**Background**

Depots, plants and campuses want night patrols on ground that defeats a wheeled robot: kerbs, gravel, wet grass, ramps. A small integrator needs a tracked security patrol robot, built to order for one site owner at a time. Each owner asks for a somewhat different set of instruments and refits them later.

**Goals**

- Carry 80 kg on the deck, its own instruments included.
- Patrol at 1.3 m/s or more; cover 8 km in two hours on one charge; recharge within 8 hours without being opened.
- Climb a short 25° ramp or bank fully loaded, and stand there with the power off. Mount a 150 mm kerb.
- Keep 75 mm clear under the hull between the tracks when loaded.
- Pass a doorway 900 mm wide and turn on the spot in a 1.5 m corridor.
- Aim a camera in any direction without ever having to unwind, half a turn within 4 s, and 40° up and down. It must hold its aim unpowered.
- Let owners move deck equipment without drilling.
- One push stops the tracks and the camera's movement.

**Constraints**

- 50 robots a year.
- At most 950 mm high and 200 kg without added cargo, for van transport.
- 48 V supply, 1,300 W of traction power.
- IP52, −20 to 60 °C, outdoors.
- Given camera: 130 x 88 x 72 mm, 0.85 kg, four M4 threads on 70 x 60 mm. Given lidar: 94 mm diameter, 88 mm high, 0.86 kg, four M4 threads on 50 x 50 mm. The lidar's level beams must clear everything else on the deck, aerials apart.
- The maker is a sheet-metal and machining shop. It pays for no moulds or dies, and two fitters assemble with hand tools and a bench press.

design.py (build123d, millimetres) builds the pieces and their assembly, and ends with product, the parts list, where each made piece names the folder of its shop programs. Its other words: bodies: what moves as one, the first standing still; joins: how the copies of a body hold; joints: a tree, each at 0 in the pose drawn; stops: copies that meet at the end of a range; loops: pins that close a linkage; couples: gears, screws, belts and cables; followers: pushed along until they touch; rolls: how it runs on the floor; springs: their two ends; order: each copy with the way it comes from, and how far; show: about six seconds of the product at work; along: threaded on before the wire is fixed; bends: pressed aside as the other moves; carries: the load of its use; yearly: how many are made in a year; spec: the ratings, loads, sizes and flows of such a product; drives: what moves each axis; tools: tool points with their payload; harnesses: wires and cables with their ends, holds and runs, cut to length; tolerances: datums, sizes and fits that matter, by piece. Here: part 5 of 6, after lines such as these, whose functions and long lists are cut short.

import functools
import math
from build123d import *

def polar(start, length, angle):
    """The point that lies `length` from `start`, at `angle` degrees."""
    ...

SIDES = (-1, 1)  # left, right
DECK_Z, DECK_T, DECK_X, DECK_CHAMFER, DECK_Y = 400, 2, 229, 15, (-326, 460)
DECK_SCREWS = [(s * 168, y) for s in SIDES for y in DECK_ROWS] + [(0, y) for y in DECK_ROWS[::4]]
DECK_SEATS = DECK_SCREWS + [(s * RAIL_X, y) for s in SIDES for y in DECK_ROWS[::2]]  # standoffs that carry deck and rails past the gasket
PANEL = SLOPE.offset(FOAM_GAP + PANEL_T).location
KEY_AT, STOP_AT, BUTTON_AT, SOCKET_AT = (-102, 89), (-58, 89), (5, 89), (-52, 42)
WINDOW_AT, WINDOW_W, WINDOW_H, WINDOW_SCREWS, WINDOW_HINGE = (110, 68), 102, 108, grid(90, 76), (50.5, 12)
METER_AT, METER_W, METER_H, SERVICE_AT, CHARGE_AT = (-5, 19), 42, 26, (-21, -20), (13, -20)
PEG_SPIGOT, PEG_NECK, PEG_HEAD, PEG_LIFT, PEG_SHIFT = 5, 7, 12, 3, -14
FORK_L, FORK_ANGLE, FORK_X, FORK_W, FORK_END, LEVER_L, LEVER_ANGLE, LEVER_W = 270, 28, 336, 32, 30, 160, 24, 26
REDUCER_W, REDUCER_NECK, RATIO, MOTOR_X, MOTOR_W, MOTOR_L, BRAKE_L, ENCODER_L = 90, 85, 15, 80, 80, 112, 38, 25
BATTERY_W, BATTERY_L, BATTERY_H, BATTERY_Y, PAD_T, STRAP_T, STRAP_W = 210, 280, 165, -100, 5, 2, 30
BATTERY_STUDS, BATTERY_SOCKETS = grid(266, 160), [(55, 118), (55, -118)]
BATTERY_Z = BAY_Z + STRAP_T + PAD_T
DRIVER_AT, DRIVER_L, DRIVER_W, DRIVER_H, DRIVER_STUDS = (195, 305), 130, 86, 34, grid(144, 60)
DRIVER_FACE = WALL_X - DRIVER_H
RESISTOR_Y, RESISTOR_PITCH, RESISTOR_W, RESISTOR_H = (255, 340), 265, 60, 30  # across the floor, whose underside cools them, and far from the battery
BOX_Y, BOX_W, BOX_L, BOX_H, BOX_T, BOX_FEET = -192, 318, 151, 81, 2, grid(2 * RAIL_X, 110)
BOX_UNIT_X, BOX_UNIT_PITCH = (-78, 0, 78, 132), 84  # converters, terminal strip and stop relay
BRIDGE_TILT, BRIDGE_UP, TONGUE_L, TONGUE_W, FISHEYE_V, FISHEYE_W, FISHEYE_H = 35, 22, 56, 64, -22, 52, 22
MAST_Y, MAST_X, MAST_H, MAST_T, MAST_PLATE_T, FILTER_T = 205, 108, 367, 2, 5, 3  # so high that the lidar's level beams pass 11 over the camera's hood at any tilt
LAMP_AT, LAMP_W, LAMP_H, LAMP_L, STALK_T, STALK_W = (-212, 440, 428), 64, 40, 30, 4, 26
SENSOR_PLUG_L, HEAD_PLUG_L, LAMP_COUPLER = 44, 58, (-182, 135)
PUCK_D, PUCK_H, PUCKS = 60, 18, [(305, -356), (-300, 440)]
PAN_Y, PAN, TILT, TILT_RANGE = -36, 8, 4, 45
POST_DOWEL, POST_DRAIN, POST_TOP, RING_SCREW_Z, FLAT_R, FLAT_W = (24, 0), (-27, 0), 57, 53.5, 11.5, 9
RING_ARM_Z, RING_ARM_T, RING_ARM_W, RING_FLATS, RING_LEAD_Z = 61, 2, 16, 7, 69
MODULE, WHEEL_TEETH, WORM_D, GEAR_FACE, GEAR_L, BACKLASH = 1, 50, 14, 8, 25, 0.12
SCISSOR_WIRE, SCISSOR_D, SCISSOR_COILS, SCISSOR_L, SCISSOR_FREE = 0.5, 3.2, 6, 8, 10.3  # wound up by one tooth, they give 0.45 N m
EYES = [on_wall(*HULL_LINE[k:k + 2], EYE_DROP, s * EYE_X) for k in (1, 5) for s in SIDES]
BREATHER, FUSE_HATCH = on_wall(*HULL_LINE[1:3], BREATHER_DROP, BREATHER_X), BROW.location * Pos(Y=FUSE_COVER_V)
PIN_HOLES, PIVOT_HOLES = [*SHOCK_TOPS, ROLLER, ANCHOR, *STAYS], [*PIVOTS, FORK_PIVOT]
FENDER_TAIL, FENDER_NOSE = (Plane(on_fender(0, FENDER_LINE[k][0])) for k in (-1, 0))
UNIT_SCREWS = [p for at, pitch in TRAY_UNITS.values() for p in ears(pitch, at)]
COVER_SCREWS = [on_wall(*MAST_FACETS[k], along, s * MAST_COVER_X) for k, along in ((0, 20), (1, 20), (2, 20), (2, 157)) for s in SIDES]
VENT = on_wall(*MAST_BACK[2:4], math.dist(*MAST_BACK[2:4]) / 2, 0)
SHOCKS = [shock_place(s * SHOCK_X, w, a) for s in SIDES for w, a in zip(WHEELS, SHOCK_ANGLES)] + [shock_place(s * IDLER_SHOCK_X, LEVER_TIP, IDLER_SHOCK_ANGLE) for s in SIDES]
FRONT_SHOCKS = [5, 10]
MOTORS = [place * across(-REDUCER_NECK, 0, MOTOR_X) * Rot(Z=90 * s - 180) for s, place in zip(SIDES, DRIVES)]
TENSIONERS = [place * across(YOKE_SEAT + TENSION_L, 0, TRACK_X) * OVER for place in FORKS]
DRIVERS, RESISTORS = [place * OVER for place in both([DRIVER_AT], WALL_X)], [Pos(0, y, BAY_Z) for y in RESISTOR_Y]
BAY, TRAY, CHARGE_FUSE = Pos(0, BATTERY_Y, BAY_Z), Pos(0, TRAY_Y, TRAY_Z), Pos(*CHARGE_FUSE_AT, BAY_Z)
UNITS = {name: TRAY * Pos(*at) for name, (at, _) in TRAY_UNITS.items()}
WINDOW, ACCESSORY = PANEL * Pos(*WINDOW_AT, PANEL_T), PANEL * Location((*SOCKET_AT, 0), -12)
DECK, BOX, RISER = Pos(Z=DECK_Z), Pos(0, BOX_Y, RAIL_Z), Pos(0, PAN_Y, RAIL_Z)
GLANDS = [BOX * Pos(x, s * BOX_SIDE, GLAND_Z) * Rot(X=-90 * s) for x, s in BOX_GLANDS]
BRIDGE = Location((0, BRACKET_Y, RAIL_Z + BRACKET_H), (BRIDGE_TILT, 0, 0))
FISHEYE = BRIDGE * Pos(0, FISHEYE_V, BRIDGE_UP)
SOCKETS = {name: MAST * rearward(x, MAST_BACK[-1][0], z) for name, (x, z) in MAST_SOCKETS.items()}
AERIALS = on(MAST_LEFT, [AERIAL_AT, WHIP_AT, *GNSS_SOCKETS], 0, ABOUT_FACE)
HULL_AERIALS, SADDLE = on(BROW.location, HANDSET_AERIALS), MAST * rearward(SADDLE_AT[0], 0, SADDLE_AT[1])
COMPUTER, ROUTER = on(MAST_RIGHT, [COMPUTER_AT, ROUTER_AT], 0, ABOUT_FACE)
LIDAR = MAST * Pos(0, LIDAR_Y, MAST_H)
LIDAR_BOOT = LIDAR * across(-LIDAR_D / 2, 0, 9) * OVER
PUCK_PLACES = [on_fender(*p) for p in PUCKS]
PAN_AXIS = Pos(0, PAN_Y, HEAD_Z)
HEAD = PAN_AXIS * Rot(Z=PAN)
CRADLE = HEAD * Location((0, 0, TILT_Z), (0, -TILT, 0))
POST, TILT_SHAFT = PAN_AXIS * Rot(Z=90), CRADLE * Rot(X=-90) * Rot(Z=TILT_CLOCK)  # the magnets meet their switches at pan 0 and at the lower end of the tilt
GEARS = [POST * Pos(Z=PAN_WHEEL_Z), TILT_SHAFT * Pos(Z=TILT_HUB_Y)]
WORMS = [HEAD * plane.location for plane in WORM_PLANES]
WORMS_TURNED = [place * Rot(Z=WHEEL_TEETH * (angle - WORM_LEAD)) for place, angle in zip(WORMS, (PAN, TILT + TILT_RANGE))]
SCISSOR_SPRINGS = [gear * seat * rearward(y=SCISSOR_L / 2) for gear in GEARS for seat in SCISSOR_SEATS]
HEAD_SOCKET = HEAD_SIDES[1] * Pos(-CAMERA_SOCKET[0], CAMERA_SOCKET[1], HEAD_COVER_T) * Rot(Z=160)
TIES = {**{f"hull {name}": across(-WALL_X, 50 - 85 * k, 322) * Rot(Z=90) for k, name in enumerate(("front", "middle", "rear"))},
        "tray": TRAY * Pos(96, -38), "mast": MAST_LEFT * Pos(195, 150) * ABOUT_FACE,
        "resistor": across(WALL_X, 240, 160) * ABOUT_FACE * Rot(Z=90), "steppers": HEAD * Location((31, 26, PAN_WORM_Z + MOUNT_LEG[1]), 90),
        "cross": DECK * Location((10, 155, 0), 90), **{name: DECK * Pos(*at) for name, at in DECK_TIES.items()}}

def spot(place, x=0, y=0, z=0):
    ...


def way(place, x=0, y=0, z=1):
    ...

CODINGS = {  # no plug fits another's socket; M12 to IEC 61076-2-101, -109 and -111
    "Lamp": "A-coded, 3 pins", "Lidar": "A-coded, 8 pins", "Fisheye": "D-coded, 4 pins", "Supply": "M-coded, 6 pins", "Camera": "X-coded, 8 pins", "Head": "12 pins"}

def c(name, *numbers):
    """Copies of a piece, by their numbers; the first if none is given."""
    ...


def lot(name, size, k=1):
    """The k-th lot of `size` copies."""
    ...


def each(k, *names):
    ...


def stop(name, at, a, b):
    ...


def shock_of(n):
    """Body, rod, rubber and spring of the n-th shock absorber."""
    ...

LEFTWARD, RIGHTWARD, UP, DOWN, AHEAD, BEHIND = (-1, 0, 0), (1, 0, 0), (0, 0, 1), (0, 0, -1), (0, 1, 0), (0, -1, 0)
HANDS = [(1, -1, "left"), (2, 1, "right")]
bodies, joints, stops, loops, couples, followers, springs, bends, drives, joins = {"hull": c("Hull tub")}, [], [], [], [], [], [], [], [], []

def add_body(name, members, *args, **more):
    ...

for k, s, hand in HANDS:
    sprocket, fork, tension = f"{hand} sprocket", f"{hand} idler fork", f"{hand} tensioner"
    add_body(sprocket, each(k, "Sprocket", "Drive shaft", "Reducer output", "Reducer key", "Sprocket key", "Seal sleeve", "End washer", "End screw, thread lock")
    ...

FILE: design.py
# Pan turns without end on its slip ring, so any turn finds home. Tilt homes downward, to a switch just before its stop. The worms lock when the motors stand.
add_body("pan", each(1, "Head housing", "Near head cover", "Far head cover", "Pan cap", "Pan seal", "Head hatch", "Hatch gasket", "Head board", "Camera socket", "Camera plug", "Slip ring rotor", "Slip ring arm")
         + lot("Cover dowel", 4) + lot("Head cover screw", 8) + lot("Head bearing outer", 4) + lot("Tilt seal", 2) + lot("Home switch", 2) + lot("Stepper motor", 2)
         + lot("Stepper mount", 2) + lot("Stepper screw, thread lock", 4) + lot("Mount dowel", 4) + lot("Mount screw, thread lock", 4)
         + lot("Thrust bracket", 2) + lot("Thrust bracket screw", 4) + lot("Worm bearing outer", 4) + lot("Cover gasket", 2) + lot("Pan cap screw, thread lock", 4)
         + lot("Hatch screw", 4) + lot("Spacer screw", 4) + lot("Board spacer", 4) + lot("Board screw", 4, 2)
         + lot("Slip ring arm screw, thread lock", 2) + lot("Grease port screw", 2) + lot("Tilt stop pin", 2) + c("Tie mount", 7), "hull", spot(HEAD), UP)
TILT_ENDS = [-TILT_RANGE - TILT, TILT_RANGE - TILT]
add_body("tilt", each(1, "Tilt shaft", "Camera shelf", "Camera hood", "Camera", "Camera gland") + each(2, "Worm wheel", "Scissor wheel", "Wheel shim", "Wheel set screw, thread lock", "Home magnet")
         + lot("Head bearing inner", 2, 2) + lot("Tilt cheek", 2) + lot("Cheek dowel", 4) + lot("Cheek screw, thread lock", 8) + lot("Hood screw", 6) + lot("Camera screw", 4),
         "pan", spot(CRADLE), way(HEAD, 0, -1, 0), range=TILT_ENDS)
stops += [stop("tilt", at, "Tilt cheek-1", "Tilt stop pin-1") for at in TILT_ENDS]
for k, (axis, speed, carrier) in enumerate((("pan", 60, "hull"), ("tilt", 30, "tilt")), 1):
    add_body(f"{axis} worm", each(k, "Worm", "Worm set screw, thread lock", "Worm nut", "Stepper shaft") + lot("Worm bearing inner", 2, k), "pan", spot(WORMS[k - 1]), way(WORMS[k - 1]))
    couples.append({"follows": f"{axis} worm", "drive": axis, "ratio": WHEEL_TEETH, "between": each(k, "Worm", "Worm wheel")})
    drives.append({"joint": axis, "by": each(k, "Stepper motor", "Stepper shaft"), "rated": 2, "peak": 3.6, "speed": speed})
    springs.extend({"copy": f"Scissor spring-{n}", "from": [carrier, spot(SCISSOR_SPRINGS[n - 1])], "to": [carrier, spot(SCISSOR_SPRINGS[n - 1], z=SCISSOR_L)]}
                   for n in (2 * k - 1, 2 * k))  # the loose half turns by only the backlash, and goes as one with its wheel
add_body("lidar spin", c("Lidar rotor"), "hull", spot(LIDAR), UP)
drives.append({"joint": "lidar spin", "by": each(1, "Lidar base", "Lidar rotor"), "rated": 0.01, "peak": 0.03, "speed": 3600})
add_body("stop button", c("Emergency stop head"), "hull", spot(PANEL, *STOP_AT), way(PANEL, z=-1), "slide", range=[0, 5])  # it latches, and a twist frees it
add_body("start button", c("Start button cap"), "hull", spot(PANEL, *BUTTON_AT), way(PANEL, z=-1), "slide", range=[0, 3])
add_body("window lid", c("Window lid"), "hull", spot(WINDOW, 0, *WINDOW_HINGE), LEFTWARD, range=[0, 100], holds_by="hand")  # its own two latches keep it shut
stops.append(stop("window lid", 0, *each(1, "Window lid", "Window frame")))

# ---------------------------------------------------------------- Joins and order of assembly


def join(how, base, members):
    joins.extend([member, base, how] for member in members)


def put(members, side=None, travel=40, **more):
    return {"put": [members] if isinstance(members, str) else members, **({"from": list(side), "travel": travel} if side else {}), **more}


def fit(how, base, members, side=None, travel=30, **more):
    """A step that also joins its copies to `base`."""
    join(how, base, members)
    return put(members, side, travel, **more)


def group(name, steps, *args, **more):
    return [{"group": name, "steps": steps}, put(f"@{name}", *args, **more)]


def bearing(kind, n, side, travel=40):
    return put(each(n, f"{kind} bearing inner", f"{kind} bearing outer"), side, travel)


def wheel_set(wheel, n, out, back):
    return [put(wheel), bearing("Wheel", 2 * n - 1, back), bearing("Wheel", 2 * n, out)]


def shock_set(n, out):
    place, (*damper, spring) = SHOCKS[n - 1], shock_of(n)
    return group(f"shock {n}", [put(damper), put(spring, way(place, z=-1), 130),
                                put(f"Spring retainer-{n}", path=[way(place, z=1.1), way(place, 0, -40, 0)])], out, 200)


def plate_order(k, s):
    out = (s, 0, 0)
    return [
        fit("glue", f"Hull side-{k}", c("Side plate", k), out),  # bedded in sealant; the pins' nuts hold it
        put(f"Fork washer-{2 * k}", out),
        put(lot("Arm pivot", 5, k) + lot("Shock pin", 5, k) + lot("Skirt stay", 2, k) + each(k, "Roller stub", "Shock anchor", "Fork pivot"), out, 50),
        put(f"Fork washer-{2 * k - 1}", path=[[-s * 70, 0, 0], [0, 0, 330]]),
        *[put(nut, path=[[-s * 23, 0, 0], [0, 0, 10], [-s * 47, 0, 0], [0, BATTERY_Y - y, 0], [0, 0, 330]])
          for nut, (y, _) in zip(lot("Pin nut", len(PIN_HOLES), k) + lot("Arm pivot nut", 5, k) + c("Fork pivot nut", k), PIN_HOLES + PIVOT_HOLES)]]


def drive_order(k, s, hand):
    out, back, shaft, housing = (s, 0, 0), (-s, 0, 0), f"Drive shaft-{k}", f"Bearing housing-{k}"
    join("press", shaft, lot("Drive bearing inner", 2, k))  # the P9 keyseats and the seal's oversize are drawn at nominal size
    join("press", housing, lot("Drive bearing outer", 2, k))
    return [
        *group(f"{hand} gear motor", [
            put(each(k, "Reducer case", "Reducer output", "Reducer input")),
            put(each(k, "Motor stator", "Motor rotor", "Motor brake", "Motor encoder"), BEHIND, 50),
            put(lot("Motor screw, thread lock", 4, k), BEHIND, 200)], path=[[-s * 54, 0, 0], [0, -45, 0], [0, 0, 300]]),
        put(f"Flange gasket-{k}", out),
        *group(f"{hand} bearing unit", [
            put(housing),
            *group(f"{hand} shaft", [put(shaft), bearing("Drive", 2 * k - 1, back, 70), bearing("Drive", 2 * k, out, 100)], back, 140),
            put(f"Housing circlip-{k}", back, 60), put(f"Seal sleeve-{k}", out, 90), fit("press", housing, c("Drive seal", k), out, 90),
            fit("press", shaft, each(k, "Reducer key", "Sprocket key"), AHEAD)], out, 80),
        put(lot("Flange screw, thread lock", 4, k), out, 60)]


def seal_pair(n, base, out, back):
    """Packed with grease; bushes and seals come oversize for H7."""
    return [fit("press", base, [seal], side) for seal, side in zip(lot("Pivot seal", 2, n), (back, out))]  # they are drawn at nominal size

def suspension_order(k, s, hand):
    out, back, hub, steps = (s, 0, 0), (-s, 0, 0), f"Fork hub-{k}", []
    for n in range(5 * k - 4, 5 * k + 1):
        arm, boss = each(n, "Road arm", "Arm boss")
        join("press", f"Road axle-{n}", lot("Wheel bearing inner", 2, n))  # push fits between shoulder and circlip
        steps += [*shock_set(n, out), put(f"Shock clip-{n}", UP, 14), put(f"Pivot washer-{2 * n - 1}", out, 120), *group(f"road arm {n}", [
            put(arm), fit("weld", arm, each(n, "Arm boss", "Road axle"), back, 90),  # 3 mm TIG fillets
            fit("press", boss, c("Arm bush", n), back, 50), *seal_pair(n, boss, out, back), *[put(f"Kerb roller-{k}", back)] * (n in FRONT_SHOCKS),
            *group(f"road wheel {n}", wheel_set(f"Road wheel-{n}", n, out, back), out, 80), put(f"Wheel circlip-{n}", out)], out, 170),
            put(f"Pivot washer-{2 * n}", out, 120), put(f"Thrust washer-{n}", out, 120), put(f"Arm circlip-{n}", out, 120), put(f"Shock clip-{10 + n}", DOWN, 20)]
    join("press", f"Roller stub-{k}", lot("Wheel bearing inner", 2, 10 + k))  # push fits between shoulder and circlip
    join("press", f"Idler axle-{k}", lot("Wheel bearing inner", 2, 12 + k))  # push fits between the spacers
    join("weld", f"Fork bridge-{k}", each(k, "Inner fork arm", "Outer fork arm"))
    rear = way(TENSIONERS[k - 1])
    return steps + [
        fit("press", f"Roller stub-{k}", c("Fork buffer", 2 * k - 1), out, 90), fit("press", f"Skirt stay-{2 * k - 1}", c("Fork buffer", 2 * k), out, 170),
        *shock_set(10 + k, out), put(f"Shock clip-{22 + k}", DOWN, 20), put(f"Pivot washer-{19 + 2 * k}", out, 170),
        {"group": f"{hand} roller", "steps": wheel_set(f"Top roller-{k}", 10 + k, out, back)},
        {"group": f"{hand} fork", "steps": [
            put(hub), fit("weld", hub, c("Inner fork arm", k), back), fit("weld", hub, c("Outer fork arm", k), out),  # MIG fillets
            fit("weld", f"Outer fork arm-{k}", c("Lever pin", k), back), put(f"Fork bridge-{k}", (0, *polar((0, 0), 1, FORK_ANGLE + 90)), 60),
            fit("press", hub, c("Fork bush", 2 * k - 1), back), fit("press", hub, c("Fork bush", 2 * k), out), *seal_pair(10 + k, hub, out, back),
            *[put(name, rear, 120) for name in each(k, "Tension stud, thread lock", "Tension lock nut", "Tension nut")],
            *group(f"{hand} recoil unit", [put(f"Spring guide-{k}"), *[put(name, rear, 120) for name in each(k, "Tension spring", "Idler yoke", "Guide circlip")]], rear, 210),  # closed on the press
            *group(f"{hand} idler", [*wheel_set(f"Idler wheel-{k}", 12 + k, out, back), put(f"Inner idler spacer-{k}", back), put(f"Outer idler spacer-{k}", out)], rear, 120),
            put(f"Idler axle-{k}", out, 150), put(f"Axle circlip-{2 * k - 1}", back), put(f"Axle circlip-{2 * k}", out)]},
        put([f"@{hand} roller", f"@{hand} fork"], out, 170),  # the roller lies between the fork's finger and its lever
        put(f"Wheel circlip-{10 + k}", path=[[s * 15, 0, 0], [0, 0, 60]]), put(f"Pivot washer-{20 + 2 * k}", out), put(f"Thrust washer-{10 + k}", out), put(f"Fork circlip-{k}", out), put(f"Shock clip-{20 + k}", UP, 20),
        put(f"Sprocket drum-{2 * k - 1}", out, 80), put(f"Sprocket-{k}", out, 60),
        put(f"Track-{k}", in_place="wound"),  # an endless band: with the tension nuts run in it has 71 of slack, and its lugs need 54 to pass the idler's rim
        put(f"Sprocket drum-{2 * k}", out, 80), put(f"End washer-{k}", out, 80), put(f"End screw, thread lock-{k}", out, 80),
        put(f"Idler guard-{k}", out), put(lot("Guard sleeve", 3, k), out), put(f"Idler cover-{k}", out), put(lot("Guard screw, locking patch", 3, k), out)]


def fender_order(k, s, hand):
    out, fender, side, skirt = (s, 0, 0), f"{hand.capitalize()} fender-1", f"{hand.capitalize()} deck side-1", f"Skirt-{k}"
    join("magnet", fender, c("Antenna magnet", 3 - k))
    join("glue", f"GNSS antenna-{k}", c("Antenna magnet", k))
    return [
        *group(f"{hand} fender", [
            put(fender), fit("glue", fender, c("Fender trim", k), way(FENDER_TAIL.location, 0, -1, 0)), fit("glue", fender, c("Nose trim", k), way(FENDER_NOSE.location, 0, 1, 0))],
            path=[[0, 0, 8], [s * 230, 0, 0]]),
        put(lot("Fender screw, thread lock", 5, k), out, 30),
        *group(f"{hand} deck side", [put(side), fit("press", side, lot("Deck side nut", 5, k), DOWN), fit("glue", side, lot("Deck pad", 2, k), (s, 0, 1))], out, 200),
        put(lot("Deck side screw, thread lock", 5, k), UP, 20), put(each(3 - k, "GNSS antenna", "Antenna magnet"), UP),
        *group(f"{hand} skirt", [put(skirt), fit("weld", skirt, lot("Skirt peg", 5, k), (-s, 0, 0)),  # TIG plug welds, dressed flush
                                 fit("glue", skirt, c("Skirt trim", k), DOWN, 60)], path=[[0, 0, PEG_LIFT + 0.3], [0, PEG_SHIFT, 0], [0, 0, -32], [s * 40, 0, 0]]),
        put(lot("Skirt screw, thread lock", 2, k), out, 30)]


OUTSIDE, INSIDE = way(PANEL), way(PANEL, z=-1)
NEAR, FAR, NOSE, TAIL = way(HEAD, 0, -1, 0), way(HEAD, 0, 1, 0), way(HEAD, 1, 0, 0), way(HEAD, -1, 0, 0)
join("weld", "Hull tub-1", lot("Hull side", 2))
join("weld", "Hull rim-1", lot("Hull side", 2) + c("Hull tub"))
join("glue", "Hull tub-1", lot("Towing eye", 4))  # bedded in sealant; their nuts hold them
join("weld", "Grab bar-1", lot("Bar lug", 2))
hull_order = [  # clinch parts go in on the press; then MIG fillets, then powder
    put("Hull tub-1"), fit("press", "Hull tub-1", lot("Battery stud", 4) + lot("Fuse stud", 2) + lot("Resistor stud", 4), DOWN), fit("press", "Hull tub-1", lot("Panel standoff", 6), INSIDE),
    fit("press", "Hull tub-1", lot("Fuse cover standoff", 4), way(FUSE_HATCH, z=-1)),
    *[step for k, s, hand in HANDS for step in group(f"{hand} hull side", [
        put(f"Hull side-{k}"), fit("press", f"Hull side-{k}", lot("Fender nut", 5, k), (-s, 0, 0)), fit("press", f"Hull side-{k}", lot("Driver stud", 4, k), (s, 0, 0)),
        fit("weld", f"Hull side-{k}", lot("Tray ledge", 2, k), (-s, 0, 0))], (s, 0, 0), 60)],
    *group("hull rim", [put("Hull rim-1"), fit("press", "Hull rim-1", lot("Deck standoff", len(DECK_SEATS)), DOWN)], UP),
    fit("weld", "Hull tub-1", lot("Bar lug", 2), OUTSIDE), put("Grab bar-1", OUTSIDE),
    put("Breather-1", way(BREATHER)), put("Breather nut-1", path=[way(BREATHER, z=-120), [0, 0, 240]]),
    *[step for n, eye in enumerate(EYES, 1) for step in (
        put(f"Towing eye-{n}", way(eye)), put(f"Eye nut-{n}", path=[way(eye, z=-15), [-eye.position.X, 0, 0], [0, -eye.position.Y / 2, 0], [0, 0, 200]]))]]

panel_order = [
    *[step for k, s, hand in HANDS for step in group(f"{hand} corner", [
        put(f"{hand.capitalize()} corner-1"), fit("press", f"{hand.capitalize()} corner-1", lot("Corner insert", 2, k), (-s, 0, 0))], (s, 0, 0), 200)],  # the inserts are heat-set
    *[put(lot("Corner screw", 2, k), path=[[-s * 60, 0, 0], [0, 130, 0], [0, 0, 160]]) for k, s, _ in HANDS],
    put("Panel gasket-1", OUTSIDE),
    *group("rear panel", [
        put("Rear panel-1"), fit("press", "Rear panel-1", lot("Window nut", 4), INSIDE),
        put(each(1, "Key switch", "Accessory socket"), OUTSIDE, 60), put(each(1, "Emergency stop body", "Emergency stop head"), OUTSIDE, 60),
        put(each(1, "Start button body", "Start button cap"), OUTSIDE), put(lot("Panel nut", 4), INSIDE, 60),
        fit("glue", "Rear panel-1", c("Meter plate"), OUTSIDE),  # bedded in sealant; the window's screws hold it
        put(each(1, "Charging socket", "Service socket"), OUTSIDE), put(["Panel nut-5", "Service socket nut-1"], INSIDE),
        fit("snap", "Meter plate-1", c("Voltmeter"), OUTSIDE), put(each(1, "Window frame", "Window lid"), OUTSIDE), put(lot("Window screw", 4), OUTSIDE)], OUTSIDE, 90),
    put(lot("Panel screw", 6), OUTSIDE)]

electrics_order = [
    *[put(members, path=[[-s * 50, 0, 0], [0, 0, 160]]) for k, s, _ in HANDS for members in (c("Servo driver", k), lot("Driver nut", 4, k))],
    *group("electrical tray", [
        put("Electrical tray-1"), fit("press", "Electrical tray-1", lot("Tray nut", len(UNIT_SCREWS)) + lot("Board standoff", 4), DOWN),
        put(each(1, "Controller board", "Contactor", "Fuse block", "Drive fuse block", "Receiver", "Inertial sensor"), UP),
        put(lot("Unit screw", len(UNIT_SCREWS)) + lot("Board screw", 4), UP), fit("glue", "Electrical tray-1", c("Tie mount", 4), UP)], path=[[0, 0, 5], [0, -40, 0], [0, 0, 200]]),
    put(c("Aerial socket", 5, 6), way(FUSE_HATCH)), put(c("Aerial nut", 5, 6), path=[way(FUSE_HATCH, z=-50), [0, 0, 60]]),
    put(lot("Tray screw, thread lock", 4), UP), fit("glue", "Hull side-1", lot("Tie mount", 3), path=[[60, -30, 0], [0, 0, 120]]),
    fit("glue", "Hull side-2", c("Tie mount", 6), path=[[-40, 0, 0], [0, -125, 0], [-20, 0, 0], [0, 0, 260]]),
    put("Charge fuse-1", path=[[0, 0, 30], [0, 60, 0], [0, 0, 300]]), put(lot("Fuse nut", 2), UP),
    put("Battery tray-1", UP, 330), fit("glue", "Battery tray-1", c("Battery pad"), UP, 330), put("Battery-1", UP, 330),
    *[step for k in (1, 2) for step in group(f"strap {k}", [put(f"Battery strap-{k}"), fit("glue", f"Battery strap-{k}", c("Strap pad", k), DOWN, 180)], UP, 330)],
    put(lot("Strap nut", 4), UP)]

deck_order = [
    put("Deck gasket-1", UP),
    *group("deck", [put("Deck-1"), fit("glue", "Deck-1", lot("Payload rail", 2), UP),  # bedded in sealant; their screws hold them
                    put(lot("Rail screw, thread lock", 12), DOWN), fit("glue", "Deck-1", lot("Tie mount", len(TIES))[7:], UP)], UP, 150),
    *group("lamp", [put("Lamp stalk-1"), put(each(1, "Lamp", "Lamp lens"), UP), put("Lamp screw, thread lock-1", DOWN)], UP),
    put(lot("Deck screw, thread lock", len(DECK_SCREWS)), UP), put(lot("Slot nut", 16), AHEAD, 800),
    *[fit("press", f"Payload rail-{k}", [cap], side) for k in (1, 2) for cap, side in zip(lot("Rail cap", 2, k), (BEHIND, AHEAD))],
    *group("box", [
        put("Equipment box-1"), fit("press", "Equipment box-1", lot("Box nut", 12), DOWN), fit("weld", "Equipment box-1", lot("Box end", 2), UP, 90),  # TIG, all round
        *[step for k, s, _ in HANDS for step in (put(f"Cable gland-{k}", (0, s, 0)), put(f"Gland nut-{k}", (0, -s, 0)))],
        put(each(1, "Converter 24 V", "Converter 12 V", "Fused terminal strip", "Stop relay"), UP, 90), put(lot("Converter screw", 8), UP, 90)], UP),
    *group("bracket", [
        put("Bracket bridge-1"), *[fit("press", "Bracket bridge-1", c("Bridge nut", k), (-s, 0, 0)) for k, s, _ in HANDS],
        put(each(1, "Fisheye camera", "Fisheye bezel", "Fisheye dome"), way(BRIDGE)), put(lot("Fisheye screw", 4), way(BRIDGE, z=-1)),
        *[put(f"{name}-{k}", (s, 0, 0)) for k, s, _ in HANDS for name in ("Bracket upright", "Bridge washer", "Bridge screw, thread lock")],
        *[put(lot("Bridge lock screw", 2, k), (s, 0, 0)) for k, s, _ in HANDS]], UP, 120),
    put(lot("Box screw, thread lock", 4) + lot("Foot screw, thread lock", 4), UP, 20)]

join("glue", "Lamp-1", c("Lamp lens"))
join("press", "Pan post-1", lot("Head bearing inner", 2))  # push fits, preloaded through the worm wheel by the wave washer
join("press", "Pan cap-1", c("Head bearing outer", 1))
join("press", "Head housing-1", c("Head bearing outer", 2))
join("press", "Tilt shaft-1", lot("Head bearing inner", 2, 2))  # push fits; a sleeve backs each inner ring through its cover's empty seal seat


def cover_order(k, name, out, back, *fittings):
    join("press", name, c("Head bearing outer", 2 + k))
    return [put(f"Cover gasket-{k}", out), *group(f"head cover {k}", [put(name), bearing("Head", 2 + k, back), fit("press", name, c("Tilt stop pin", k), out), *fittings], out),
            put(lot("Head cover screw", 4, k), out)]


def gear_set(k):
    """The loose half is wound up by one tooth and held in a clip until the worm is in."""
    wheel, front = f"Worm wheel-{k}", way(GEARS[k - 1])
    return [put(wheel), fit("glue", wheel, c("Home magnet", k), way(GEARS[k - 1], z=-1)), put(lot("Scissor spring", 2, k), front), put(f"Scissor wheel-{k}", front)]


def mount_fixing(k):
    return [fit("press", "Head housing-1", lot("Mount dowel", 2, k), NOSE), put(lot("Mount screw, thread lock", 2, k), NOSE)]


def stepper_unit(k):
    """Motor, worm and bearings are built as one unit. The nut takes up the end play; the mesh is greased."""
    place, bracket = WORMS[k - 1], f"Thrust bracket-{k}"
    front, back = way(place), way(place, z=-1)
    join("press", bracket, lot("Worm bearing outer", 2, k))  # push fits between flange and nut
    join("press", f"Worm-{k}", lot("Worm bearing inner", 2, k))
    return {"group": f"stepper {k}", "steps": [
        put(f"Stepper mount-{k}"), *([fit("glue", "Stepper mount-1", c("Tie mount", 7), UP)] if k == 1 else []),
        put(each(k, "Stepper motor", "Stepper shaft"), back), put(lot("Stepper screw, thread lock", 2, k), front), put(f"Worm-{k}", front), put(f"Worm set screw, thread lock-{k}", way(WORMS_TURNED[k - 1], -1, 0, 0)),
        *group(f"thrust bearing {k}", [put(bracket), bearing("Worm", 2 * k - 1, back), bearing("Worm", 2 * k, front)], front, 60),
        put(lot("Thrust bracket screw", 2, k) + c("Worm nut", k), front, 50)]}


OVER_POST = [[0, 0, 55], way(HEAD, 0, -100, 0)]
head_order = group("pan-tilt head", [
    put("Pan base-1"), *group("pan post", [
        put("Pan post-1"), fit("press", "Pan post-1", c("Post dowel"), DOWN),
        put(each(1, "Slip ring stator", "Slip ring rotor"), UP), put("Slip ring set screw, thread lock-1", BEHIND)], UP), put(lot("Post screw", 4), DOWN),
    *group("head housing", [
        put("Head housing-1"), bearing("Head", 2, DOWN),
        *group("pan cap", [put("Pan cap-1"), bearing("Head", 1, DOWN)], DOWN), put(lot("Pan cap screw, thread lock", 4), DOWN), fit("press", "Pan cap-1", c("Pan seal"), DOWN),  # the head's seals and dowels come oversize, and are drawn at nominal size
        fit("press", "Head housing-1", lot("Cover dowel", 2), NEAR), fit("press", "Head housing-1", lot("Cover dowel", 2, 2), FAR),
        fit("glue", "Head housing-1", lot("Home switch", 2), NEAR, 60)], UP, 100),
    *group("pan wheel", gear_set(1), path=OVER_POST), *[put(f"{name}-1", path=OVER_POST) for name in ("Wheel shim", "Pan wave washer", "Pan shim", "Post circlip")],
    put("Wheel set screw, thread lock-1", BEHIND, 60),
    stepper_unit(1), put("@stepper 1", FAR, 60), *mount_fixing(1),
    *cover_order(2, "Far head cover-1", FAR, NEAR, put("Slip ring arm-1", NEAR), put(lot("Slip ring arm screw, thread lock", 2), NEAR)), put("Camera socket-1", FAR),
    *group("tilt drive", [put("Tilt shaft-1"), fit("press", "Tilt shaft-1", lot("Cheek dowel", 2), NEAR), fit("press", "Tilt shaft-1", lot("Cheek dowel", 2, 2), FAR),
                          put("Wheel shim-2", NEAR, 60), *group("tilt wheel", gear_set(2), NEAR, 60), put("Wheel set screw, thread lock-2", way(TILT_SHAFT, -1, 0, 0)),
                          stepper_unit(2), put("@stepper 2", DOWN)], NEAR, 140),  # they slide in meshed
    *mount_fixing(2),
    put("Hatch gasket-1", TAIL),
    *group("head hatch", [put("Head hatch-1"), put(lot("Board spacer", 4), NOSE), put(lot("Spacer screw", 4), TAIL), put("Head board-1", NOSE), put(lot("Board screw", 4, 2), NOSE)], TAIL, 60),
    put(lot("Hatch screw", 4), TAIL), put("Riser-1", DOWN), put(lot("Base screw, thread lock", 4), DOWN),
    *cover_order(1, "Near head cover-1", NEAR, FAR, put(lot("Grease port screw", 2), NEAR)),
    fit("press", "Near head cover-1", c("Tilt seal", 1), NEAR), fit("press", "Far head cover-1", c("Tilt seal", 2), FAR),  # greased, over the shaft's chamfered ends
    put("Camera plug-1", FAR), put("Tilt cheek-1", NEAR), put(lot("Cheek screw, thread lock", 4), NEAR), put("Tilt cheek-2", FAR), put(lot("Cheek screw, thread lock", 4, 2), FAR),
    *group("camera", [put("Camera shelf-1"), put(each(1, "Camera", "Camera gland"), way(CRADLE)), put(lot("Camera screw", 4), way(CRADLE, z=-1))], way(CRADLE)),
    put("Camera hood-1", way(CRADLE), 120), put(lot("Hood screw", 3), NEAR), put(lot("Hood screw", 3, 2), FAR)], UP, 120) + [put(lot("Foot screw, thread lock", 4, 2), UP, 20)]

MAST_SIDES = each(1, "Left mast side", "Right mast side")
join("weld", "Mast back-1", MAST_SIDES + c("Mast frame"))  # TIG, all round
join("weld", "Mast frame-1", MAST_SIDES)
mast_order = group("mast", [
    put("Mast frame-1"), fit("press", "Mast frame-1", lot("Mast nut", 4), UP, 10),
    *[fit("press", "Mast frame-1", lot("Mast cover nut", 2, n), way(place, z=-1), 10) for n, place in enumerate(COVER_SCREWS[::2], 1)],
    put("Mast back-1", BEHIND, 160), *group("left mast side", [put(MAST_SIDES[0]), fit("press", MAST_SIDES[0], lot("Aerial standoff", 2), RIGHTWARD)], LEFTWARD), put(MAST_SIDES[1], RIGHTWARD),
    fit("glue", "Mast frame-1", c("Mast seal"), AHEAD, 100), put("Tie saddle-1", path=[[0, 60, 0], [30, 0, -60], [0, 200, 0]]), put("Saddle screw-1", BEHIND),
    fit("glue", "Mast back-1", c("Vent filter"), way(VENT, z=-1), 20), fit("glue", "Left mast side-1", c("Tie mount", 5), LEFTWARD),
    put(each(1, "Lidar base", "Lidar window", "Lidar cap", "Lidar rotor", "Lidar boot"), UP), put(lot("Lidar screw, thread lock", 4), DOWN),
    put([f"{name.capitalize()} socket-1" for name in SOCKETS], BEHIND), put(lot("Head socket screw", 4), BEHIND), put(lot("Mast socket nut", 4) + lot("Head socket nut", 4), AHEAD, 20),
    put(lot("Aerial socket", 4), LEFTWARD), put(lot("Aerial nut", 4), path=[[80, 0, 0], [0, 250, 0]]),
    put("Computer-1", path=[[-50, 0, 0], [0, 0, -20], [0, 220, 0]]), put("Router-1", path=[[-50, 0, 0], [0, 220, 0]]), put(lot("Computer screw, thread lock", 8), RIGHTWARD),
    put("Mast plate-1", DOWN), put(lot("Mast screw, thread lock", 4), DOWN),
    put("Mast cover-1", AHEAD, 100), *[put(lot("Mast cover screw, thread lock", 2, n), way(place), 20) for n, place in enumerate(COVER_SCREWS[::2], 1)],
    *group("Wi-Fi aerial", [put("Wi-Fi aerial-1"), fit("clamp", "Wi-Fi aerial-1", lot("Aerial clip", 2), UP, 220)], LEFTWARD), put(lot("Aerial clip screw, thread lock", 2), LEFTWARD),
    put(c("LTE aerial") + lot("Coax plug", 2), LEFTWARD)], UP, 100) + [put(lot("Mast plate screw, thread lock", 4), UP, 20), put([f"{name.capitalize()} plug-1" for name in SOCKETS], BEHIND, 20)]

order = [*hull_order, *[step for k, s, _ in HANDS for step in plate_order(k, s)], put(lot("Brake resistor", 2), path=[[0, 0, 20], [0, -110, 0], [0, 0, 330]]), put(lot("Resistor nut", 4), UP),
         *[step for hand in HANDS for step in drive_order(*hand)], *[step for hand in HANDS for step in suspension_order(*hand)],
         *panel_order, *electrics_order, *deck_order, *head_order, *mast_order, *[step for hand in HANDS for step in fender_order(*hand)], put("Accessory plug-1", OUTSIDE),
         *group("box lid", [put("Box lid-1"), fit("glue", "Box lid-1", c("Box gasket"), DOWN, 90)], UP, 90), put(lot("Lid screw", 4), UP),
         *[put(members, way(FUSE_HATCH)) for members in ("Fuse cover gasket-1", "Fuse cover-1", lot("Fuse cover screw", 4), lot("Handset aerial", 2))]]

# ---------------------------------------------------------------- Wiring

CONTROLLER_PLUGS = {  # series, place on the board, nets
    "J1": ("XH", (-2.5, -33), "+48V GND VBAT STOP_B VBAT ENABLE START GND TXD RXD GND CANH CANL STO"),
    "J2": ("XH", (-38, -33), "CANH CANL GND STO"), "J3": ("XH", (35, -33), "CANH CANL GND STO"), "J4": ("XH", (35, 32), "STOP_B COIL MIRROR GND DRIVE+"),
    "J5": ("PH", (-30, 32), "+5V GND SBUS"), "J6": ("PH", (16, 32), "+5V GND IMU_TX IMU_RX"), "J7": ("XH", (-26, -33), "ENABLE BRAKE"), "J8": ("XH", (21, -33), "ENABLE BRAKE")}
HEAD_PLUGS = {
    "J1": ("XH", (0, 9), "+24V GND RS485_A RS485_B"), "J2": ("PH", (21, 25), "PAN_1A PAN_1B PAN_2A PAN_2B"), "J3": ("PH", (0, 25), "TILT_1A TILT_1B TILT_2A TILT_2B"),
    "J4": ("PH", (-21, -25), "+3V3 GND PAN_HOME"), "J5": ("PH", (-21, 25), "+3V3 GND TILT_HOME")}

# Supply rails
#   48 V drives    battery > 60 A fuse > contactor > a 30 A fuse for each servo driver; 32 A, 64 A peak. After Start, Q4 of the controller board precharges them through a PTC and a 3 A fuse
#   48 V control   battery > 3 A fuse > key switch > voltmeter and controller board (5 V and 3.3 V made there) > brakes; 0.7 A
#   48 V STO       48 V control > the stop button's second contact > Q6 of the controller board, on only after Start > both safe-torque-off inputs and the stop relay's coil; 0.05 A
#   48 V deck      battery > 7.5 A fuse > key switch > accessory socket > converters in the box; 2 A
#   charging       charging socket > 10 A fuse > the battery's charge port; 5 A
#   24 V           converter > 4 A fuse > computer, whose 2 A outputs feed camera and router; 1.8 A
#   24 V head      the same 4 A fuse > stop relay with its 2 A fuse > head board and both steppers; 0.9 A
#   12 V           converter > 4 A fuse > computer's switched 2 A outputs for lidar and lamp; 1.4 A
# Loads and inputs
#   track motors, encoders, brake resistors and their thermal switches: the servo driver of their side, by "motor", "encoder" and "resistor"; commands and safe torque off by "CAN"
#   contactor: its coil on Q1 of the controller board, in series with the stop button's first contact; its mirror contact and the drives' voltage are read back; by "Contactor coil"
#   brakes: Q3 of the controller board, by "brake", in series with the stop button's second contact
#   stop button, start button, service port: controller board J1, by "Panel" and "Panel trunk"; receiver J5 and inertial sensor J6, by their own leads
#   stop relay: STO by "Panel trunk", "Panel", "Deck lead" and "Stop relay"; it drops with the stop button, with the controller, or if one of these is unplugged
#   pan and tilt steppers: A1 and A2 of the head board; their home switches: its J4 and J5; HEAD+ by "Mast supply" and "Mast loom", and with RS485 by "Head", the slip ring and "Head board"
#   camera: supply and Ethernet by "Head", the slip ring, "Camera tail" and "Camera"; router: by "Router" and "Router supply"
#   lidar with its motor, fisheye, lamp, GNSS antennas: the computer, each by the cable of its name, a socket in the mast and its "tail"; the lidar's tail parts into 12 V and Ethernet
harnesses = []


def end(copy, by, at, out, row=None, place=Location(), **more):
    return {"on": copy, "by": by, "at": spot(place, *at), "out": way(place, *out), "row": way(place, *(row or (AHEAD if out[0] else RIGHTWARD))), **more}


def socket_of(board, ref):
    return {"board": f"{board} board-1", "ref": ref}


def tied(name, d, **more):
    """A bundle of diameter d on the tie mount of this name."""
    return {name: {"tie": f"Tie mount-{list(TIES).index(name) + 1}", "at": spot(TIES[name], z=5 + d / 2), "along": way(TIES[name], *AHEAD), **more}}


def breakout(at, along, place=Location()):
    return {"at": spot(place, *at), "along": way(place, *along)}


def covered(cover, *via):
    return {"via": list(via), "cover": cover}


def pin_to_pin(nets, size, colours, amps, a="a", b="b", first=(1, 1)):
    return [[net, f"{a}.{first[0] + k}", f"{b}.{first[1] + k}", f"{size} {colour}", amps] for k, (net, colour) in enumerate(zip(nets.split(), colours.split()))]


def harness(name, after, ends, runs, holds=None, **content):
    harnesses.append({"name": name, **({"after": after} if after else {}), "ends": ends, "holds": holds or {}, "runs": runs, **content})


def lead(name, after, a, b, via, wires, cover="sleeve", holds=None):
    harness(name, after, {"a": a, "b": b}, [covered(cover, "a", *via, "b")], holds, wires=wires)


def cable(name, after, a, b, via, kind, d, amps, holds=None):
    harness(name, after, {"a": a, "b": b}, [["a", *via, "b"]], holds, cables=[{"kind": kind, "d": d, "from": "a", "to": "b", "amps": amps}])


def cored(kind, d, nets, colours, amps, a="a", b="b", pins=None):
    """A cable whose cores, two by two, are twisted pairs; `pins` lists their numbers at each end."""
    numbers, loads = pins or 2 * [range(1, 13)], amps if isinstance(amps, list) else 12 * [amps]
    return {"kind": kind, "d": d, "from": a, "to": b, "cores": [[net, str(p), str(q), colour, load] for net, p, q, colour, load in zip(nets.split(), *numbers, colours.split(), loads)]}


def pair(nets, colours, amps, first, a="a", b="b"):
    return cored("2x0.22 twisted pair", 2.4, nets, colours, amps, a, b, [(pin, pin + 1) for pin in first])


# Inside the hull
HULL_WIRED, FUSES, DRIVE_FUSES, PACK = "Strap nut-1", UNITS["fuse block"], UNITS["drive fuses"], Pos(0, BATTERY_Y, BATTERY_Z + BATTERY_H + 8)
lead("Battery", HULL_WIRED, end("Battery-1", "SB50 2", (*BATTERY_SOCKETS[0], 0), UP, place=PACK), end("Fuse block-1", "screw", (24, -35, 14), BEHIND, place=FUSES, pitch=12),
     [365, [58, 75, 345], [80, 215, 305], "tray", 60], pin_to_pin("BAT+ GND", "AWG6 silicone", "red black", 35), holds=tied("tray", 16))
for name, net, colour, a, b, length in (
        ("Main link", "MAIN+", "red", end("Fuse block-1", "screw", (-16, -11, 26), UP, place=FUSES), end("Contactor-1", "ring M5", (13, 0, 56), AHEAD, UP, UNITS["contactor"]), 86),
        ("Drive link", "DRIVE+", "red", end("Contactor-1", "ring M5", (-13, 0, 56), (-0.6, 0.8, 0), UP, UNITS["contactor"]), end("Drive fuse block-1", "screw", (12, -27, 16), BEHIND, place=DRIVE_FUSES), 88),
        ("Negative link", "GND", "black", end("Fuse block-1", "screw", (-34, -24, 26), UP, place=FUSES), end("Drive fuse block-1", "screw", (22, -5, 26), UP, place=DRIVE_FUSES), 90)):
    harness(name, HULL_WIRED, {"a": a, "b": b}, [["a", length, "b"]], wires=pin_to_pin(net, "AWG6 silicone", colour, 32))


def driver_port(k, by, along, up):
    s = SIDES[k - 1]
    return end(f"Servo driver-{k}", by, (s * DRIVER_FACE, DRIVER_AT[0] + along, DRIVER_AT[1] + up), (-s, 0, 0))


SIDE_RUNS = [  # supply, brake, CAN, aerial, resistor
    ([255, [-52, 375, 328], [-80, 280, 338]], [160, [-84, 222, 290]], [85, [-108, 256, 296]], [140], [260, [-110, 150, 140], [-92, 135, 230]]),
    ([295, [-8, 375, 335], [70, 262, 345]], [210, [50, 208, 268], [-25, 250, 286]], [220, [-5, 265, 305], [85, 248, 318]], [310, [0, 405, 365]], [110, [136, 294, 132], [164, 274, 154], "resistor", 215, [140, 180, 170], [95, 135, 235]])]
for (k, s, hand), (supply_run, brake_run, can_run, aerial_run, resistor_run) in zip(HANDS, SIDE_RUNS):
    side, motor = hand.capitalize(), MOTORS[k - 1]
    lead(f"{side} drive supply", HULL_WIRED, end("Drive fuse block-1", "screw", (11 * s - 7, -16, 26), UP, place=DRIVE_FUSES, pitch=9), driver_port(k, "XT90 2", 35, 29),
         supply_run, pin_to_pin(f"{hand.upper()}+ GND", "AWG10 silicone", "red black", 16), "ties")
    lead(f"{side} motor", HULL_WIRED, end(f"Motor stator-{k}", "lead", (0, MOTOR_W / 2 + 10, 16 - MOTOR_L), AHEAD, place=motor), driver_port(k, "MR60 3", 25, -25),
         [85], pin_to_pin("U V W", "2.5 mm2 silicone", "yellow green blue", 16), "twisted")
    lead(f"{side} brake", HULL_WIRED, end(f"Motor brake-{k}", "lead", (0, MOTOR_W / 2, -MOTOR_L - BRAKE_L / 2), AHEAD, place=motor), socket_of("Controller", f"J{6 + k}"),
         brake_run, pin_to_pin(CONTROLLER_PLUGS["J7"][2], "AWG22", "brown white", 0.3), "twisted")
    lead(f"{side} resistor", HULL_WIRED, end(f"Brake resistor-{k}", "lead", (s * (RESISTOR_PITCH / 2 - 12), -RESISTOR_W / 2, 22), BEHIND, place=RESISTORS[k - 1]), driver_port(k, "JST VH 4", -54, -30),
         resistor_run, pin_to_pin("DUMP+ DUMP-", "AWG16 silicone", "white white", 6.5) + pin_to_pin("HOT GND", "AWG22 silicone", "blue blue", 0.01, first=(3, 3)),
         holds=tied("resistor", 6.4) if s > 0 else None)
    cable(f"{side} encoder", HULL_WIRED, end(f"Motor encoder-{k}", "lead", (0, 33, -MOTOR_L - BRAKE_L - ENCODER_L / 2), AHEAD, place=motor),
          driver_port(k, "Micro-Fit 2x4", -38, -15), [115], "8x0.14 screened cable", 5.4, 0.2)
    harness(f"{side} CAN", HULL_WIRED, {"a": socket_of("Controller", f"J{1 + k}"), "b": driver_port(k, "JST XH 4", 50, 0)}, [["a", *can_run, "b"]],
            cables=[pair("CANH CANL", "yellow blue", 0.05, (1, 1)), pair("GND STO", "black violet", 0.02, (3, 3))])
    cable(f"{side} handset aerial", HULL_WIRED, end("Receiver-1", "SMA", (12 * s, 6, 15), UP, place=UNITS["receiver"]),
          end(f"Aerial socket-{4 + k}", "lead", (0, 0, -12), DOWN, place=HULL_AERIALS[k - 1]), aerial_run, "coax RG178", 1.8, 0.01)
harness("Contactor coil", HULL_WIRED,
        {"a": socket_of("Controller", "J4"), "b": end("Contactor-1", "lead", (-26, 0, 30), LEFTWARD, place=UNITS["contactor"]), "fuse": end("Drive fuse block-1", "screw", (-12, -27, 18), BEHIND, place=DRIVE_FUSES)},
        [covered("twisted", "a", 64, "b"), ["a", 75, "fuse"]], wires=pin_to_pin("STOP_B COIL MIRROR GND", "AWG22", "red black white white", 0.05) + [["DRIVE+", "a.5", "fuse.1", "AWG22 orange", 0.15]])
lead("Receiver", HULL_WIRED, socket_of("Controller", "J5"), end("Receiver-1", "lead", (0, -7, 15), UP, place=UNITS["receiver"]),
     [55], pin_to_pin(CONTROLLER_PLUGS["J5"][2], "AWG26", "red black white", 0.05), "twisted")
lead("Inertial sensor", HULL_WIRED, socket_of("Controller", "J6"), end("Inertial sensor-1", "lead", (12, -10, 22), UP, place=UNITS["inertial sensor"]),
     [120, [-64, 382, 286]], pin_to_pin(CONTROLLER_PLUGS["J6"][2], "AWG26", "red black green yellow", 0.04), "twisted")


def behind_panel(copy, at, depth, by="solder", place=PANEL):
    return end(copy, by, (*at, -depth), DOWN, place=place, pitch=4)


lead("Charging inlet", HULL_WIRED, behind_panel("Charging socket-1", CHARGE_AT, 20, place=WINDOW), end("Charge fuse-1", "screw", (14, 0, 22), UP, place=CHARGE_FUSE, pitch=7),
     [220, [121, -282, 235]], pin_to_pin("CHARGER+ GND", "1.5 mm2", "red black", 5))
lead("Charging", HULL_WIRED, end("Charge fuse-1", "screw", (-14, 0, 22), UP, place=CHARGE_FUSE, pitch=7), end("Battery-1", "XT60 2", (*BATTERY_SOCKETS[1], 0), UP, place=PACK),
     [280, [98, -250, 235], [100, -232, 290], [78, -216, 322]], pin_to_pin("CHARGE+ GND", "1.5 mm2", "red black", 5))

# The panel is wired on the bench, and plugs into the trunk under the rear hatch
PANEL_JOINT = {"by": "Mini-Fit 2x8", "at": [-148, -200, 312], "row": UP}
harness("Panel trunk", HULL_WIRED,
        {"board": socket_of("Controller", "J1"), "fuses": end("Fuse block-1", "screw", (14, -22, 26), UP, place=FUSES, pitch=6), "joint": {**PANEL_JOINT, "out": AHEAD, "mates": "Panel.joint"}},
        [["board", 110, [-68, 258, 298], "y0"], covered("ties", "fuses", 280, [72, 350, 325], [0, 270, 325], "y0"),
         covered("spiral", "y0", 215, [-105, 118, 322], "hull front", 88, "hull middle", 88, "hull rear", 77, "joint")],
        {"y0": breakout((-45, 205, 312), BEHIND), **tied("hull front", 10), **tied("hull middle", 10), **tied("hull rear", 10)},
        wires=[*pin_to_pin("AUX+ GND", "AWG16", "red black", 2, "fuses", "joint"), ["CONTROL+", "fuses.3", "joint.3", "AWG22 orange", 0.7], ["GND", "fuses.4", "board.2", "AWG22 black", 0.7],
               ["+48V", "board.1", "joint.4", "AWG22 orange", 0.7], *pin_to_pin("VBAT STOP_B VBAT ENABLE", "AWG22", "violet violet brown brown", 0.6, "board", "joint", (3, 5)),
               *pin_to_pin("START GND TXD RXD GND", "AWG24", "white black green grey black", 0.01, "board", "joint", (7, 9)), ["STO", "board.14", "joint.16", "AWG22 pink", 0.01]],
        cables=[pair("CANH CANL", "yellow blue", 0.05, (12, 14), "board", "joint")])
harness("Panel", "Window screw-1",
        {"joint": {**PANEL_JOINT, "out": BEHIND, "mates": "Panel trunk.joint", "after": HULL_WIRED},
         "key": behind_panel("Key switch-1", KEY_AT, 38), "stop": behind_panel("Emergency stop body-1", STOP_AT, 42, "screw"),
         "start": behind_panel("Start button body-1", BUTTON_AT, 30), "deck": behind_panel("Accessory socket-1", SOCKET_AT, 20),
         "meter": behind_panel("Voltmeter-1", METER_AT, 20, place=WINDOW), "service": behind_panel("Service socket-1", SERVICE_AT, 20, place=WINDOW)},
        [["joint", 70, "y1"], ["y1", 65, "key"], ["y1", 38, "y2"], ["y2", 65, "stop"], ["y2", 100, "deck"], ["y2", 65, "y3"], ["y3", 75, "start"], ["y3", 90, "y4"], ["y4", 95, "meter"], ["y4", 95, "service"]],
        {f"y{k}": breakout((u, 84, -92), RIGHTWARD, PANEL) for k, u in enumerate((-128, -92, -30, 55), 1)},
        wires=[["AUX+", "joint.1", "key.1", "AWG16 red", 2], ["DECK+", "key.2", "deck.1", "AWG16 red", 2], ["GND", "joint.2", "deck.2", "AWG16 black", 2],
               *pin_to_pin("CONTROL+ +48V", "AWG22", "orange orange", 0.7, "joint", "key", (3, 3)), ["+48V", "key.4", "meter.1", "AWG22 orange", 0.02], ["GND", "deck.2", "meter.2", "AWG22 black", 0.02],
               *pin_to_pin("VBAT STOP_B VBAT ENABLE", "AWG22", "violet violet brown brown", 0.6, "joint", "stop", (5, 1)), *pin_to_pin("START GND", "AWG24", "white black", 0.01, "joint", "start", (9, 1)),
               *pin_to_pin("TXD RXD GND", "AWG24", "green grey black", 0.01, "joint", "service", (11, 1)), ["STO", "joint.16", "deck.5", "AWG22 pink", 0.01]],
        cables=[pair("CANH CANL", "yellow blue", 0.05, (14, 3), "joint", "deck")])

# From the rear panel through the box to the mast
BOX_WIRED, MAST_WIRED, HEAD_WIRED, HATCH_OPEN, STRIP = "Accessory plug-1", "Computer screw, thread lock-1", "Base screw, thread lock-1", "Hatch gasket-1", "Fused terminal strip-1"
MAST_SUPPLY = cored("6x0.75 cable with a twisted pair", 7.4, "CANH CANL +24V GND +12V HEAD+", "yellow blue red black orange brown", [0.05, 0.05, 1.8, 4.1, 1.4, 0.9],
                    pins=[(4, 5, 2, 3, 1, 6), (4, 5, 2, 6, 1, 3)])  # M12 M-coded: the sixth contact leads and is joined to the shell, so it takes 0 V
ETHERNET, ETHERNET_COLOURS = "TX+ TX- RX+ RX-", "white orange grey green"
HEAD_NETS, HEAD_COLOURS = f"HEAD+ GND RS485_A RS485_B {ETHERNET} +24V GND", f"brown violet yellow blue {ETHERNET_COLOURS} red black"


def gland(k):
    return {"gland": {"by": f"Cable gland-{k}", "at": spot(GLANDS[k - 1], z=10), "along": way(GLANDS[k - 1])}}


def mast_plug(name, by):
    title = name.capitalize()
    return end(f"{title} socket-1", by, (0, 0, HEAD_PLUG_L if name == "head" else SENSOR_PLUG_L), UP, place=SOCKETS[name], drawn=f"{title} plug-1", keyed=CODINGS[title])


def mast_tail(name):
    return end(f"{name.capitalize()} socket-1", "lead", (0, 0, -14), DOWN, place=SOCKETS[name])


def port(by, x, y):
    return end("Computer-1", by, (x, y, 50), UP, place=COMPUTER)


def patch_lead(a, b):
    """From pins 5 to 8 of a socket to an RJ45 plug."""
    return cored("4x0.14 Cat5e cable", 4, ETHERNET, ETHERNET_COLOURS, 0.05, a, b, [(5, 6, 7, 8), (1, 2, 3, 6)])


harness("Deck lead", BOX_WIRED,
        {"a": end("Accessory socket-1", "M17 5", (0, 24, 36), AHEAD, place=ACCESSORY, drawn="Accessory plug-1"), "b": end(STRIP, "ferrule", (-12, -14, 13), LEFTWARD, place=BOX, pitch=7)},
        [covered("conduit 13", "a", 105, [-58, -370, 376], "y"), ["y", 81, "gland"], ["gland", 85, "b"]], {"y": breakout((-68, -338, 419), (-0.1, 0.8, 0.6)), **gland(1)},
        cables=[cored("5x0.75 cable in twisted pairs", 6.9, "DECK+ GND CANH CANL STO", "red black yellow blue pink", [2, 2, 0.05, 0.05, 0.01])])
for volts, s, top in ((24, -1, 32), (12, 1, 24)):
    lead(f"{volts} V converter", BOX_WIRED, end(f"Converter {volts} V-1", "lead", (s * 66, -s * 17, BOX_T + top), UP, AHEAD, BOX), end(STRIP, "ferrule", (s * 5, -s * 17, BOX_T + 18), UP, AHEAD, BOX, pitch=7),
         [105, spot(BOX, s * 36, -s * 17, 60)], pin_to_pin(f"DECK+ GND +{volts}V GND", "AWG16 silicone", "red black yellow black", 3), "ties")
lead("Stop relay", BOX_WIRED, end("Stop relay-1", "ferrule", (BOX_UNIT_X[3], 14, BOX_T + 30), UP, AHEAD, BOX, pitch=5), end(STRIP, "ferrule", (6, 17, BOX_T + 18), UP, AHEAD, BOX, pitch=5),
     [155, spot(BOX, 66, 14, 58)], pin_to_pin("STO GND", "AWG22", "pink black", 0.01) + pin_to_pin("+24V HEAD+", "AWG20", "red brown", 0.9, first=(3, 3)), "ties")
harness("Mast supply", BOX_WIRED, {"a": end(STRIP, "ferrule", (12, -2, 13), (0.8, 0.6, 0), AHEAD, place=BOX, pitch=7), "b": mast_plug("supply", "M12 power 6")},
        [["a", 98, "gland"], covered("spiral", "gland", 186, [48, -10, 422], "supply", 130, "b")], {**gland(2), **tied("supply", 9)}, cables=[MAST_SUPPLY])

# Sensors on the deck
harness("Lidar", BOX_WIRED, {"a": end("Lidar boot-1", "mould", (0, 0, 28), UP, place=LIDAR_BOOT), "b": mast_plug("lidar", "M12 8")},
        [["a", 330, [-108, 280, 797], [-118, 320, 775], [-116, 365, 726], [-116, 402, 655], "mast", 300, [-122, 392, 495], [-138, 330, 432], "lidar", 225, [-135, 135, 425], [-80, 112, 445], "b"]],
        {**tied("mast", 5.4), **tied("lidar", 5.4)},
        cables=[cored("6x0.22 screened cable in twisted pairs", 5.4, f"LIDAR+ GND {ETHERNET}", f"red black {ETHERNET_COLOURS}", [0.9, 0.9, *4 * [0.05]], pins=2 * [(1, 2, 5, 6, 7, 8)])])
LAMP_JOINT, LAMP_CORES = {"by": "M12 3", "at": [*LAMP_COUPLER, DECK_Z + 9], "row": RIGHTWARD}, [cored("2x0.34 cable", 4, "LAMP+ GND", "brown blue", 0.5, pins=2 * [(1, 3)])]
harness("Lamp", BOX_WIRED, {"a": end("Lamp-1", "lead", (LAMP_W / 2, 0, 14), RIGHTWARD, place=Pos(*LAMP_AT)), "b": {**LAMP_JOINT, "out": AHEAD, "mates": "Lamp lead.a"}},
        [["a", 115, [-162, 425, 425], "lamp front", 135, "lamp rear", 49, "b"]], {**tied("lamp front", 4), **tied("lamp rear", 4)}, cables=LAMP_CORES)
harness("Lamp lead", BOX_WIRED, {"a": {**LAMP_JOINT, "out": BEHIND, "mates": "Lamp.b"}, "b": mast_plug("lamp", "M12 3")}, [["a", 245, [-150, 55, 425], [-75, 95, 476], "b"]], cables=LAMP_CORES)
cable("Fisheye", BOX_WIRED, end("Fisheye camera-1", "mould", (0, FISHEYE_W / 2 + 16, 11), AHEAD, place=FISHEYE), mast_plug("fisheye", "M12 4"),
      [360, [-13, -275, 560], [-48, -272, 544], [-60, -282, 477], [-24, -304, 428], [35, -305, 408], "under box", 325, [30, -80, 406], "fisheye", 130],
      "USB cable", 4.5, 0.4, {**tied("under box", 4.5), **tied("fisheye", 4.5)})
for k, out, via in ((1, AHEAD, [350, [262, -240, 345], [228, -150, 402], "right aerial", 335, [150, 120, 422], [90, 152, 424], "cross", 280, [-90, 158, 424], [-165, 185, 470]]),
                    (2, RIGHTWARD, [240, [-240, 440, 315], [-234, 425, 385], [-212, 390, 408], "left aerial", 160, [-180, 265, 460]])):
    cable(f"GNSS {k}", BOX_WIRED, end(f"GNSS antenna-{k}", "lead", (out[0] * PUCK_D / 2, out[1] * PUCK_D / 2, 5), out, place=PUCK_PLACES[k - 1]),
          end(f"Aerial socket-{2 + k}", "SMA", (0, 0, 19), UP, place=AERIALS[1 + k], drawn=f"Coax plug-{k}"), via, "coax RG174", 2.8, 0.02,
          {name: tied(name, 2.8)[name] for name in via if isinstance(name, str)})

# Inside the mast
harness("Mast loom", MAST_WIRED,
        {"supply": mast_tail("supply"), "power": port("pluggable 3.81 5", 38, -60), "head": mast_tail("head"), "control": port("Micro-Fit 2x2", 0, -55), "video": port("RJ45", 0, -25)},
        [covered("ties", "supply", 110, [50, 252, 466], [22, 275, 480], "power"), covered("twisted", "supply", 125, [28, 258, 448], "head"),
         ["head", 145, [-5, 295, 482], "control"], ["head", 160, [-18, 295, 505], "video"]],
        wires=[*pin_to_pin("+12V +24V", "0.75 mm2", "orange red", 3.2, "supply", "power"), ["GND", "supply.6", "power.3", "0.75 mm2 black", 3.2],
               ["HEAD+", "supply.3", "head.1", "AWG22 brown", 0.9], ["GND", "supply.6", "head.2", "AWG22 violet", 0.9]],
        cables=[pair("CANH CANL", "yellow blue", 0.05, (4, 4), "supply", "power"), pair("+24V GND", "red black", 0.35, (9, 1), "head", "control"),
                pair("RS485_A RS485_B", "yellow blue", 0.05, (3, 3), "head", "control"), patch_lead("head", "video")])
lead("Lamp tail", MAST_WIRED, mast_tail("lamp"), port("pluggable 3.81 2", -35, -10), [220, [-45, 320, 515]], [["LAMP+", "a.1", "b.1", "AWG22 orange", 0.5], ["GND", "a.3", "b.2", "AWG22 black", 0.5]], "twisted")
harness("Lidar tail", MAST_WIRED, {"a": mast_tail("lidar"), "b": port("pluggable 3.81 3", -36, -32), "data": port("RJ45", -38, -55)},
        [covered("twisted", "a", 230, [-48, 320, 492], "b"), ["a", 205, [-42, 325, 470], "data"]], wires=pin_to_pin("LIDAR+ GND", "AWG22", "red black", 0.9), cables=[patch_lead("a", "data")])
cable("Fisheye tail", MAST_WIRED, mast_tail("fisheye"), port("USB-A", 35, 0), [155, [10, 258, 490], [-5, 278, 535]], "USB cable", 4, 0.4)
cable("Router", MAST_WIRED, port("RJ45", 0, 45), end("Router-1", "RJ45", (-22, -15, 25), UP, place=ROUTER), [140, [0, 320, 632]], "Cat5e cable", 5, 0.2)
lead("Router supply", MAST_WIRED, port("Micro-Fit 2x1", -35, 52), end("Router-1", "Micro-Fit 2x1", (-34, 6, 25), UP, place=ROUTER), [140, [22, 345, 650]], pin_to_pin("+24V GND", "AWG22", "red black", 0.2), "twisted")
ON_SADDLE = {"saddle": {"tie": "Tie saddle-1", "at": spot(SADDLE, z=-MAST_T - 10.4), "along": RIGHTWARD}}
for k, (name, via, holds) in enumerate((("Wi-Fi", [295, [-70, 283, 540], [-98, 262, 640], [-101, 222, 705], "saddle", 165, [0, 245, 720]], ON_SADDLE), ("LTE", [335, [-62, 343, 560], [-20, 312, 690]], None))):
    cable(f"{name} coax", MAST_WIRED, end(f"Aerial socket-{k + 1}", "lead", (0, 0, -12), DOWN, place=AERIALS[k]), end("Router-1", "SMA", (20 - 30 * k, 22, 25), UP, place=ROUTER), via, "coax RG174", 2.8, 0.02, holds)
for k in (1, 2):
    cable(f"GNSS {k} tail", MAST_WIRED, end(f"Aerial socket-{2 + k}", "lead", (0, 0, -12), DOWN, place=AERIALS[1 + k]), port("SMA", 32 - 22 * k, 18), [200, [-45, 235 + 24 * k, 535]], "coax RG174", 2.8, 0.02)


def in_head(*points):
    return [spot(HEAD, *p) for p in points]


# Pan-tilt head: a screened cable stands still in the post, up to the slip ring; the camera's cable loops round the tilt axis
harness("Head", HEAD_WIRED, {"a": {**mast_plug("head", "M17 12"), "after": "Head plug-1", "fitted_in_place": True}, "b": end("Slip ring stator-1", "lead", (0, 0, POST_TOP - 28), DOWN, place=POST)},
        [covered("braid", "a", 125, "head"), ["head", 210, [0, PAN_Y + 12, 428], spot(PAN_AXIS, z=-30), "b"]], tied("head", 6.5, after="Head plug-1"),
        cables=[cored("10x0.22 screened Cat5e cable", 6.2, HEAD_NETS, HEAD_COLOURS, [0.9, 0.9, *6 * [0.05], 0.35, 0.35])])
# The head board's five leads have service loops: they are plugged and unplugged with the hatch held 45 off
harness("Head board", HATCH_OPEN, {"a": end("Slip ring rotor-1", "lead", (-4.5, 0, RING_LEAD_Z), LEFTWARD, place=HEAD), "b": socket_of("Head", "J1")},
        [["a", 95, *in_head((-14, 10, 66), (-15, 27, 64), (-24, 36, 63), (-33, 27, 64), (-32, 10, 67)), "b"]],
        cables=[pair("HEAD+>+24V GND", "brown violet", 0.9, (1, 1)), pair("RS485_A RS485_B", "yellow blue", 0.05, (3, 3))])
harness("Camera tail", "Camera socket-1", {"a": end("Slip ring rotor-1", "lead", (0, 4.5, RING_LEAD_Z), AHEAD, place=HEAD), "b": end("Camera socket-1", "solder", (0, 0, -14), DOWN, place=HEAD_SOCKET, pitch=1.6)},
        [["a", 75, spot(HEAD, -22, 24, 74), "b"]],  # M12 X-coded: data on pairs 1-2 and 3-4; each supply wire is soldered across a spare pair, plus on 7-8 and minus on 5-6
        cables=[cored("2x0.22 twisted pair", 2.4, "+24V GND", "red black", 0.35, pins=[(1, 2), (7, 5)]), pair("TX+ TX-", "white orange", 0.05, (3, 1)), pair("RX+ RX-", "grey green", 0.05, (5, 3))])
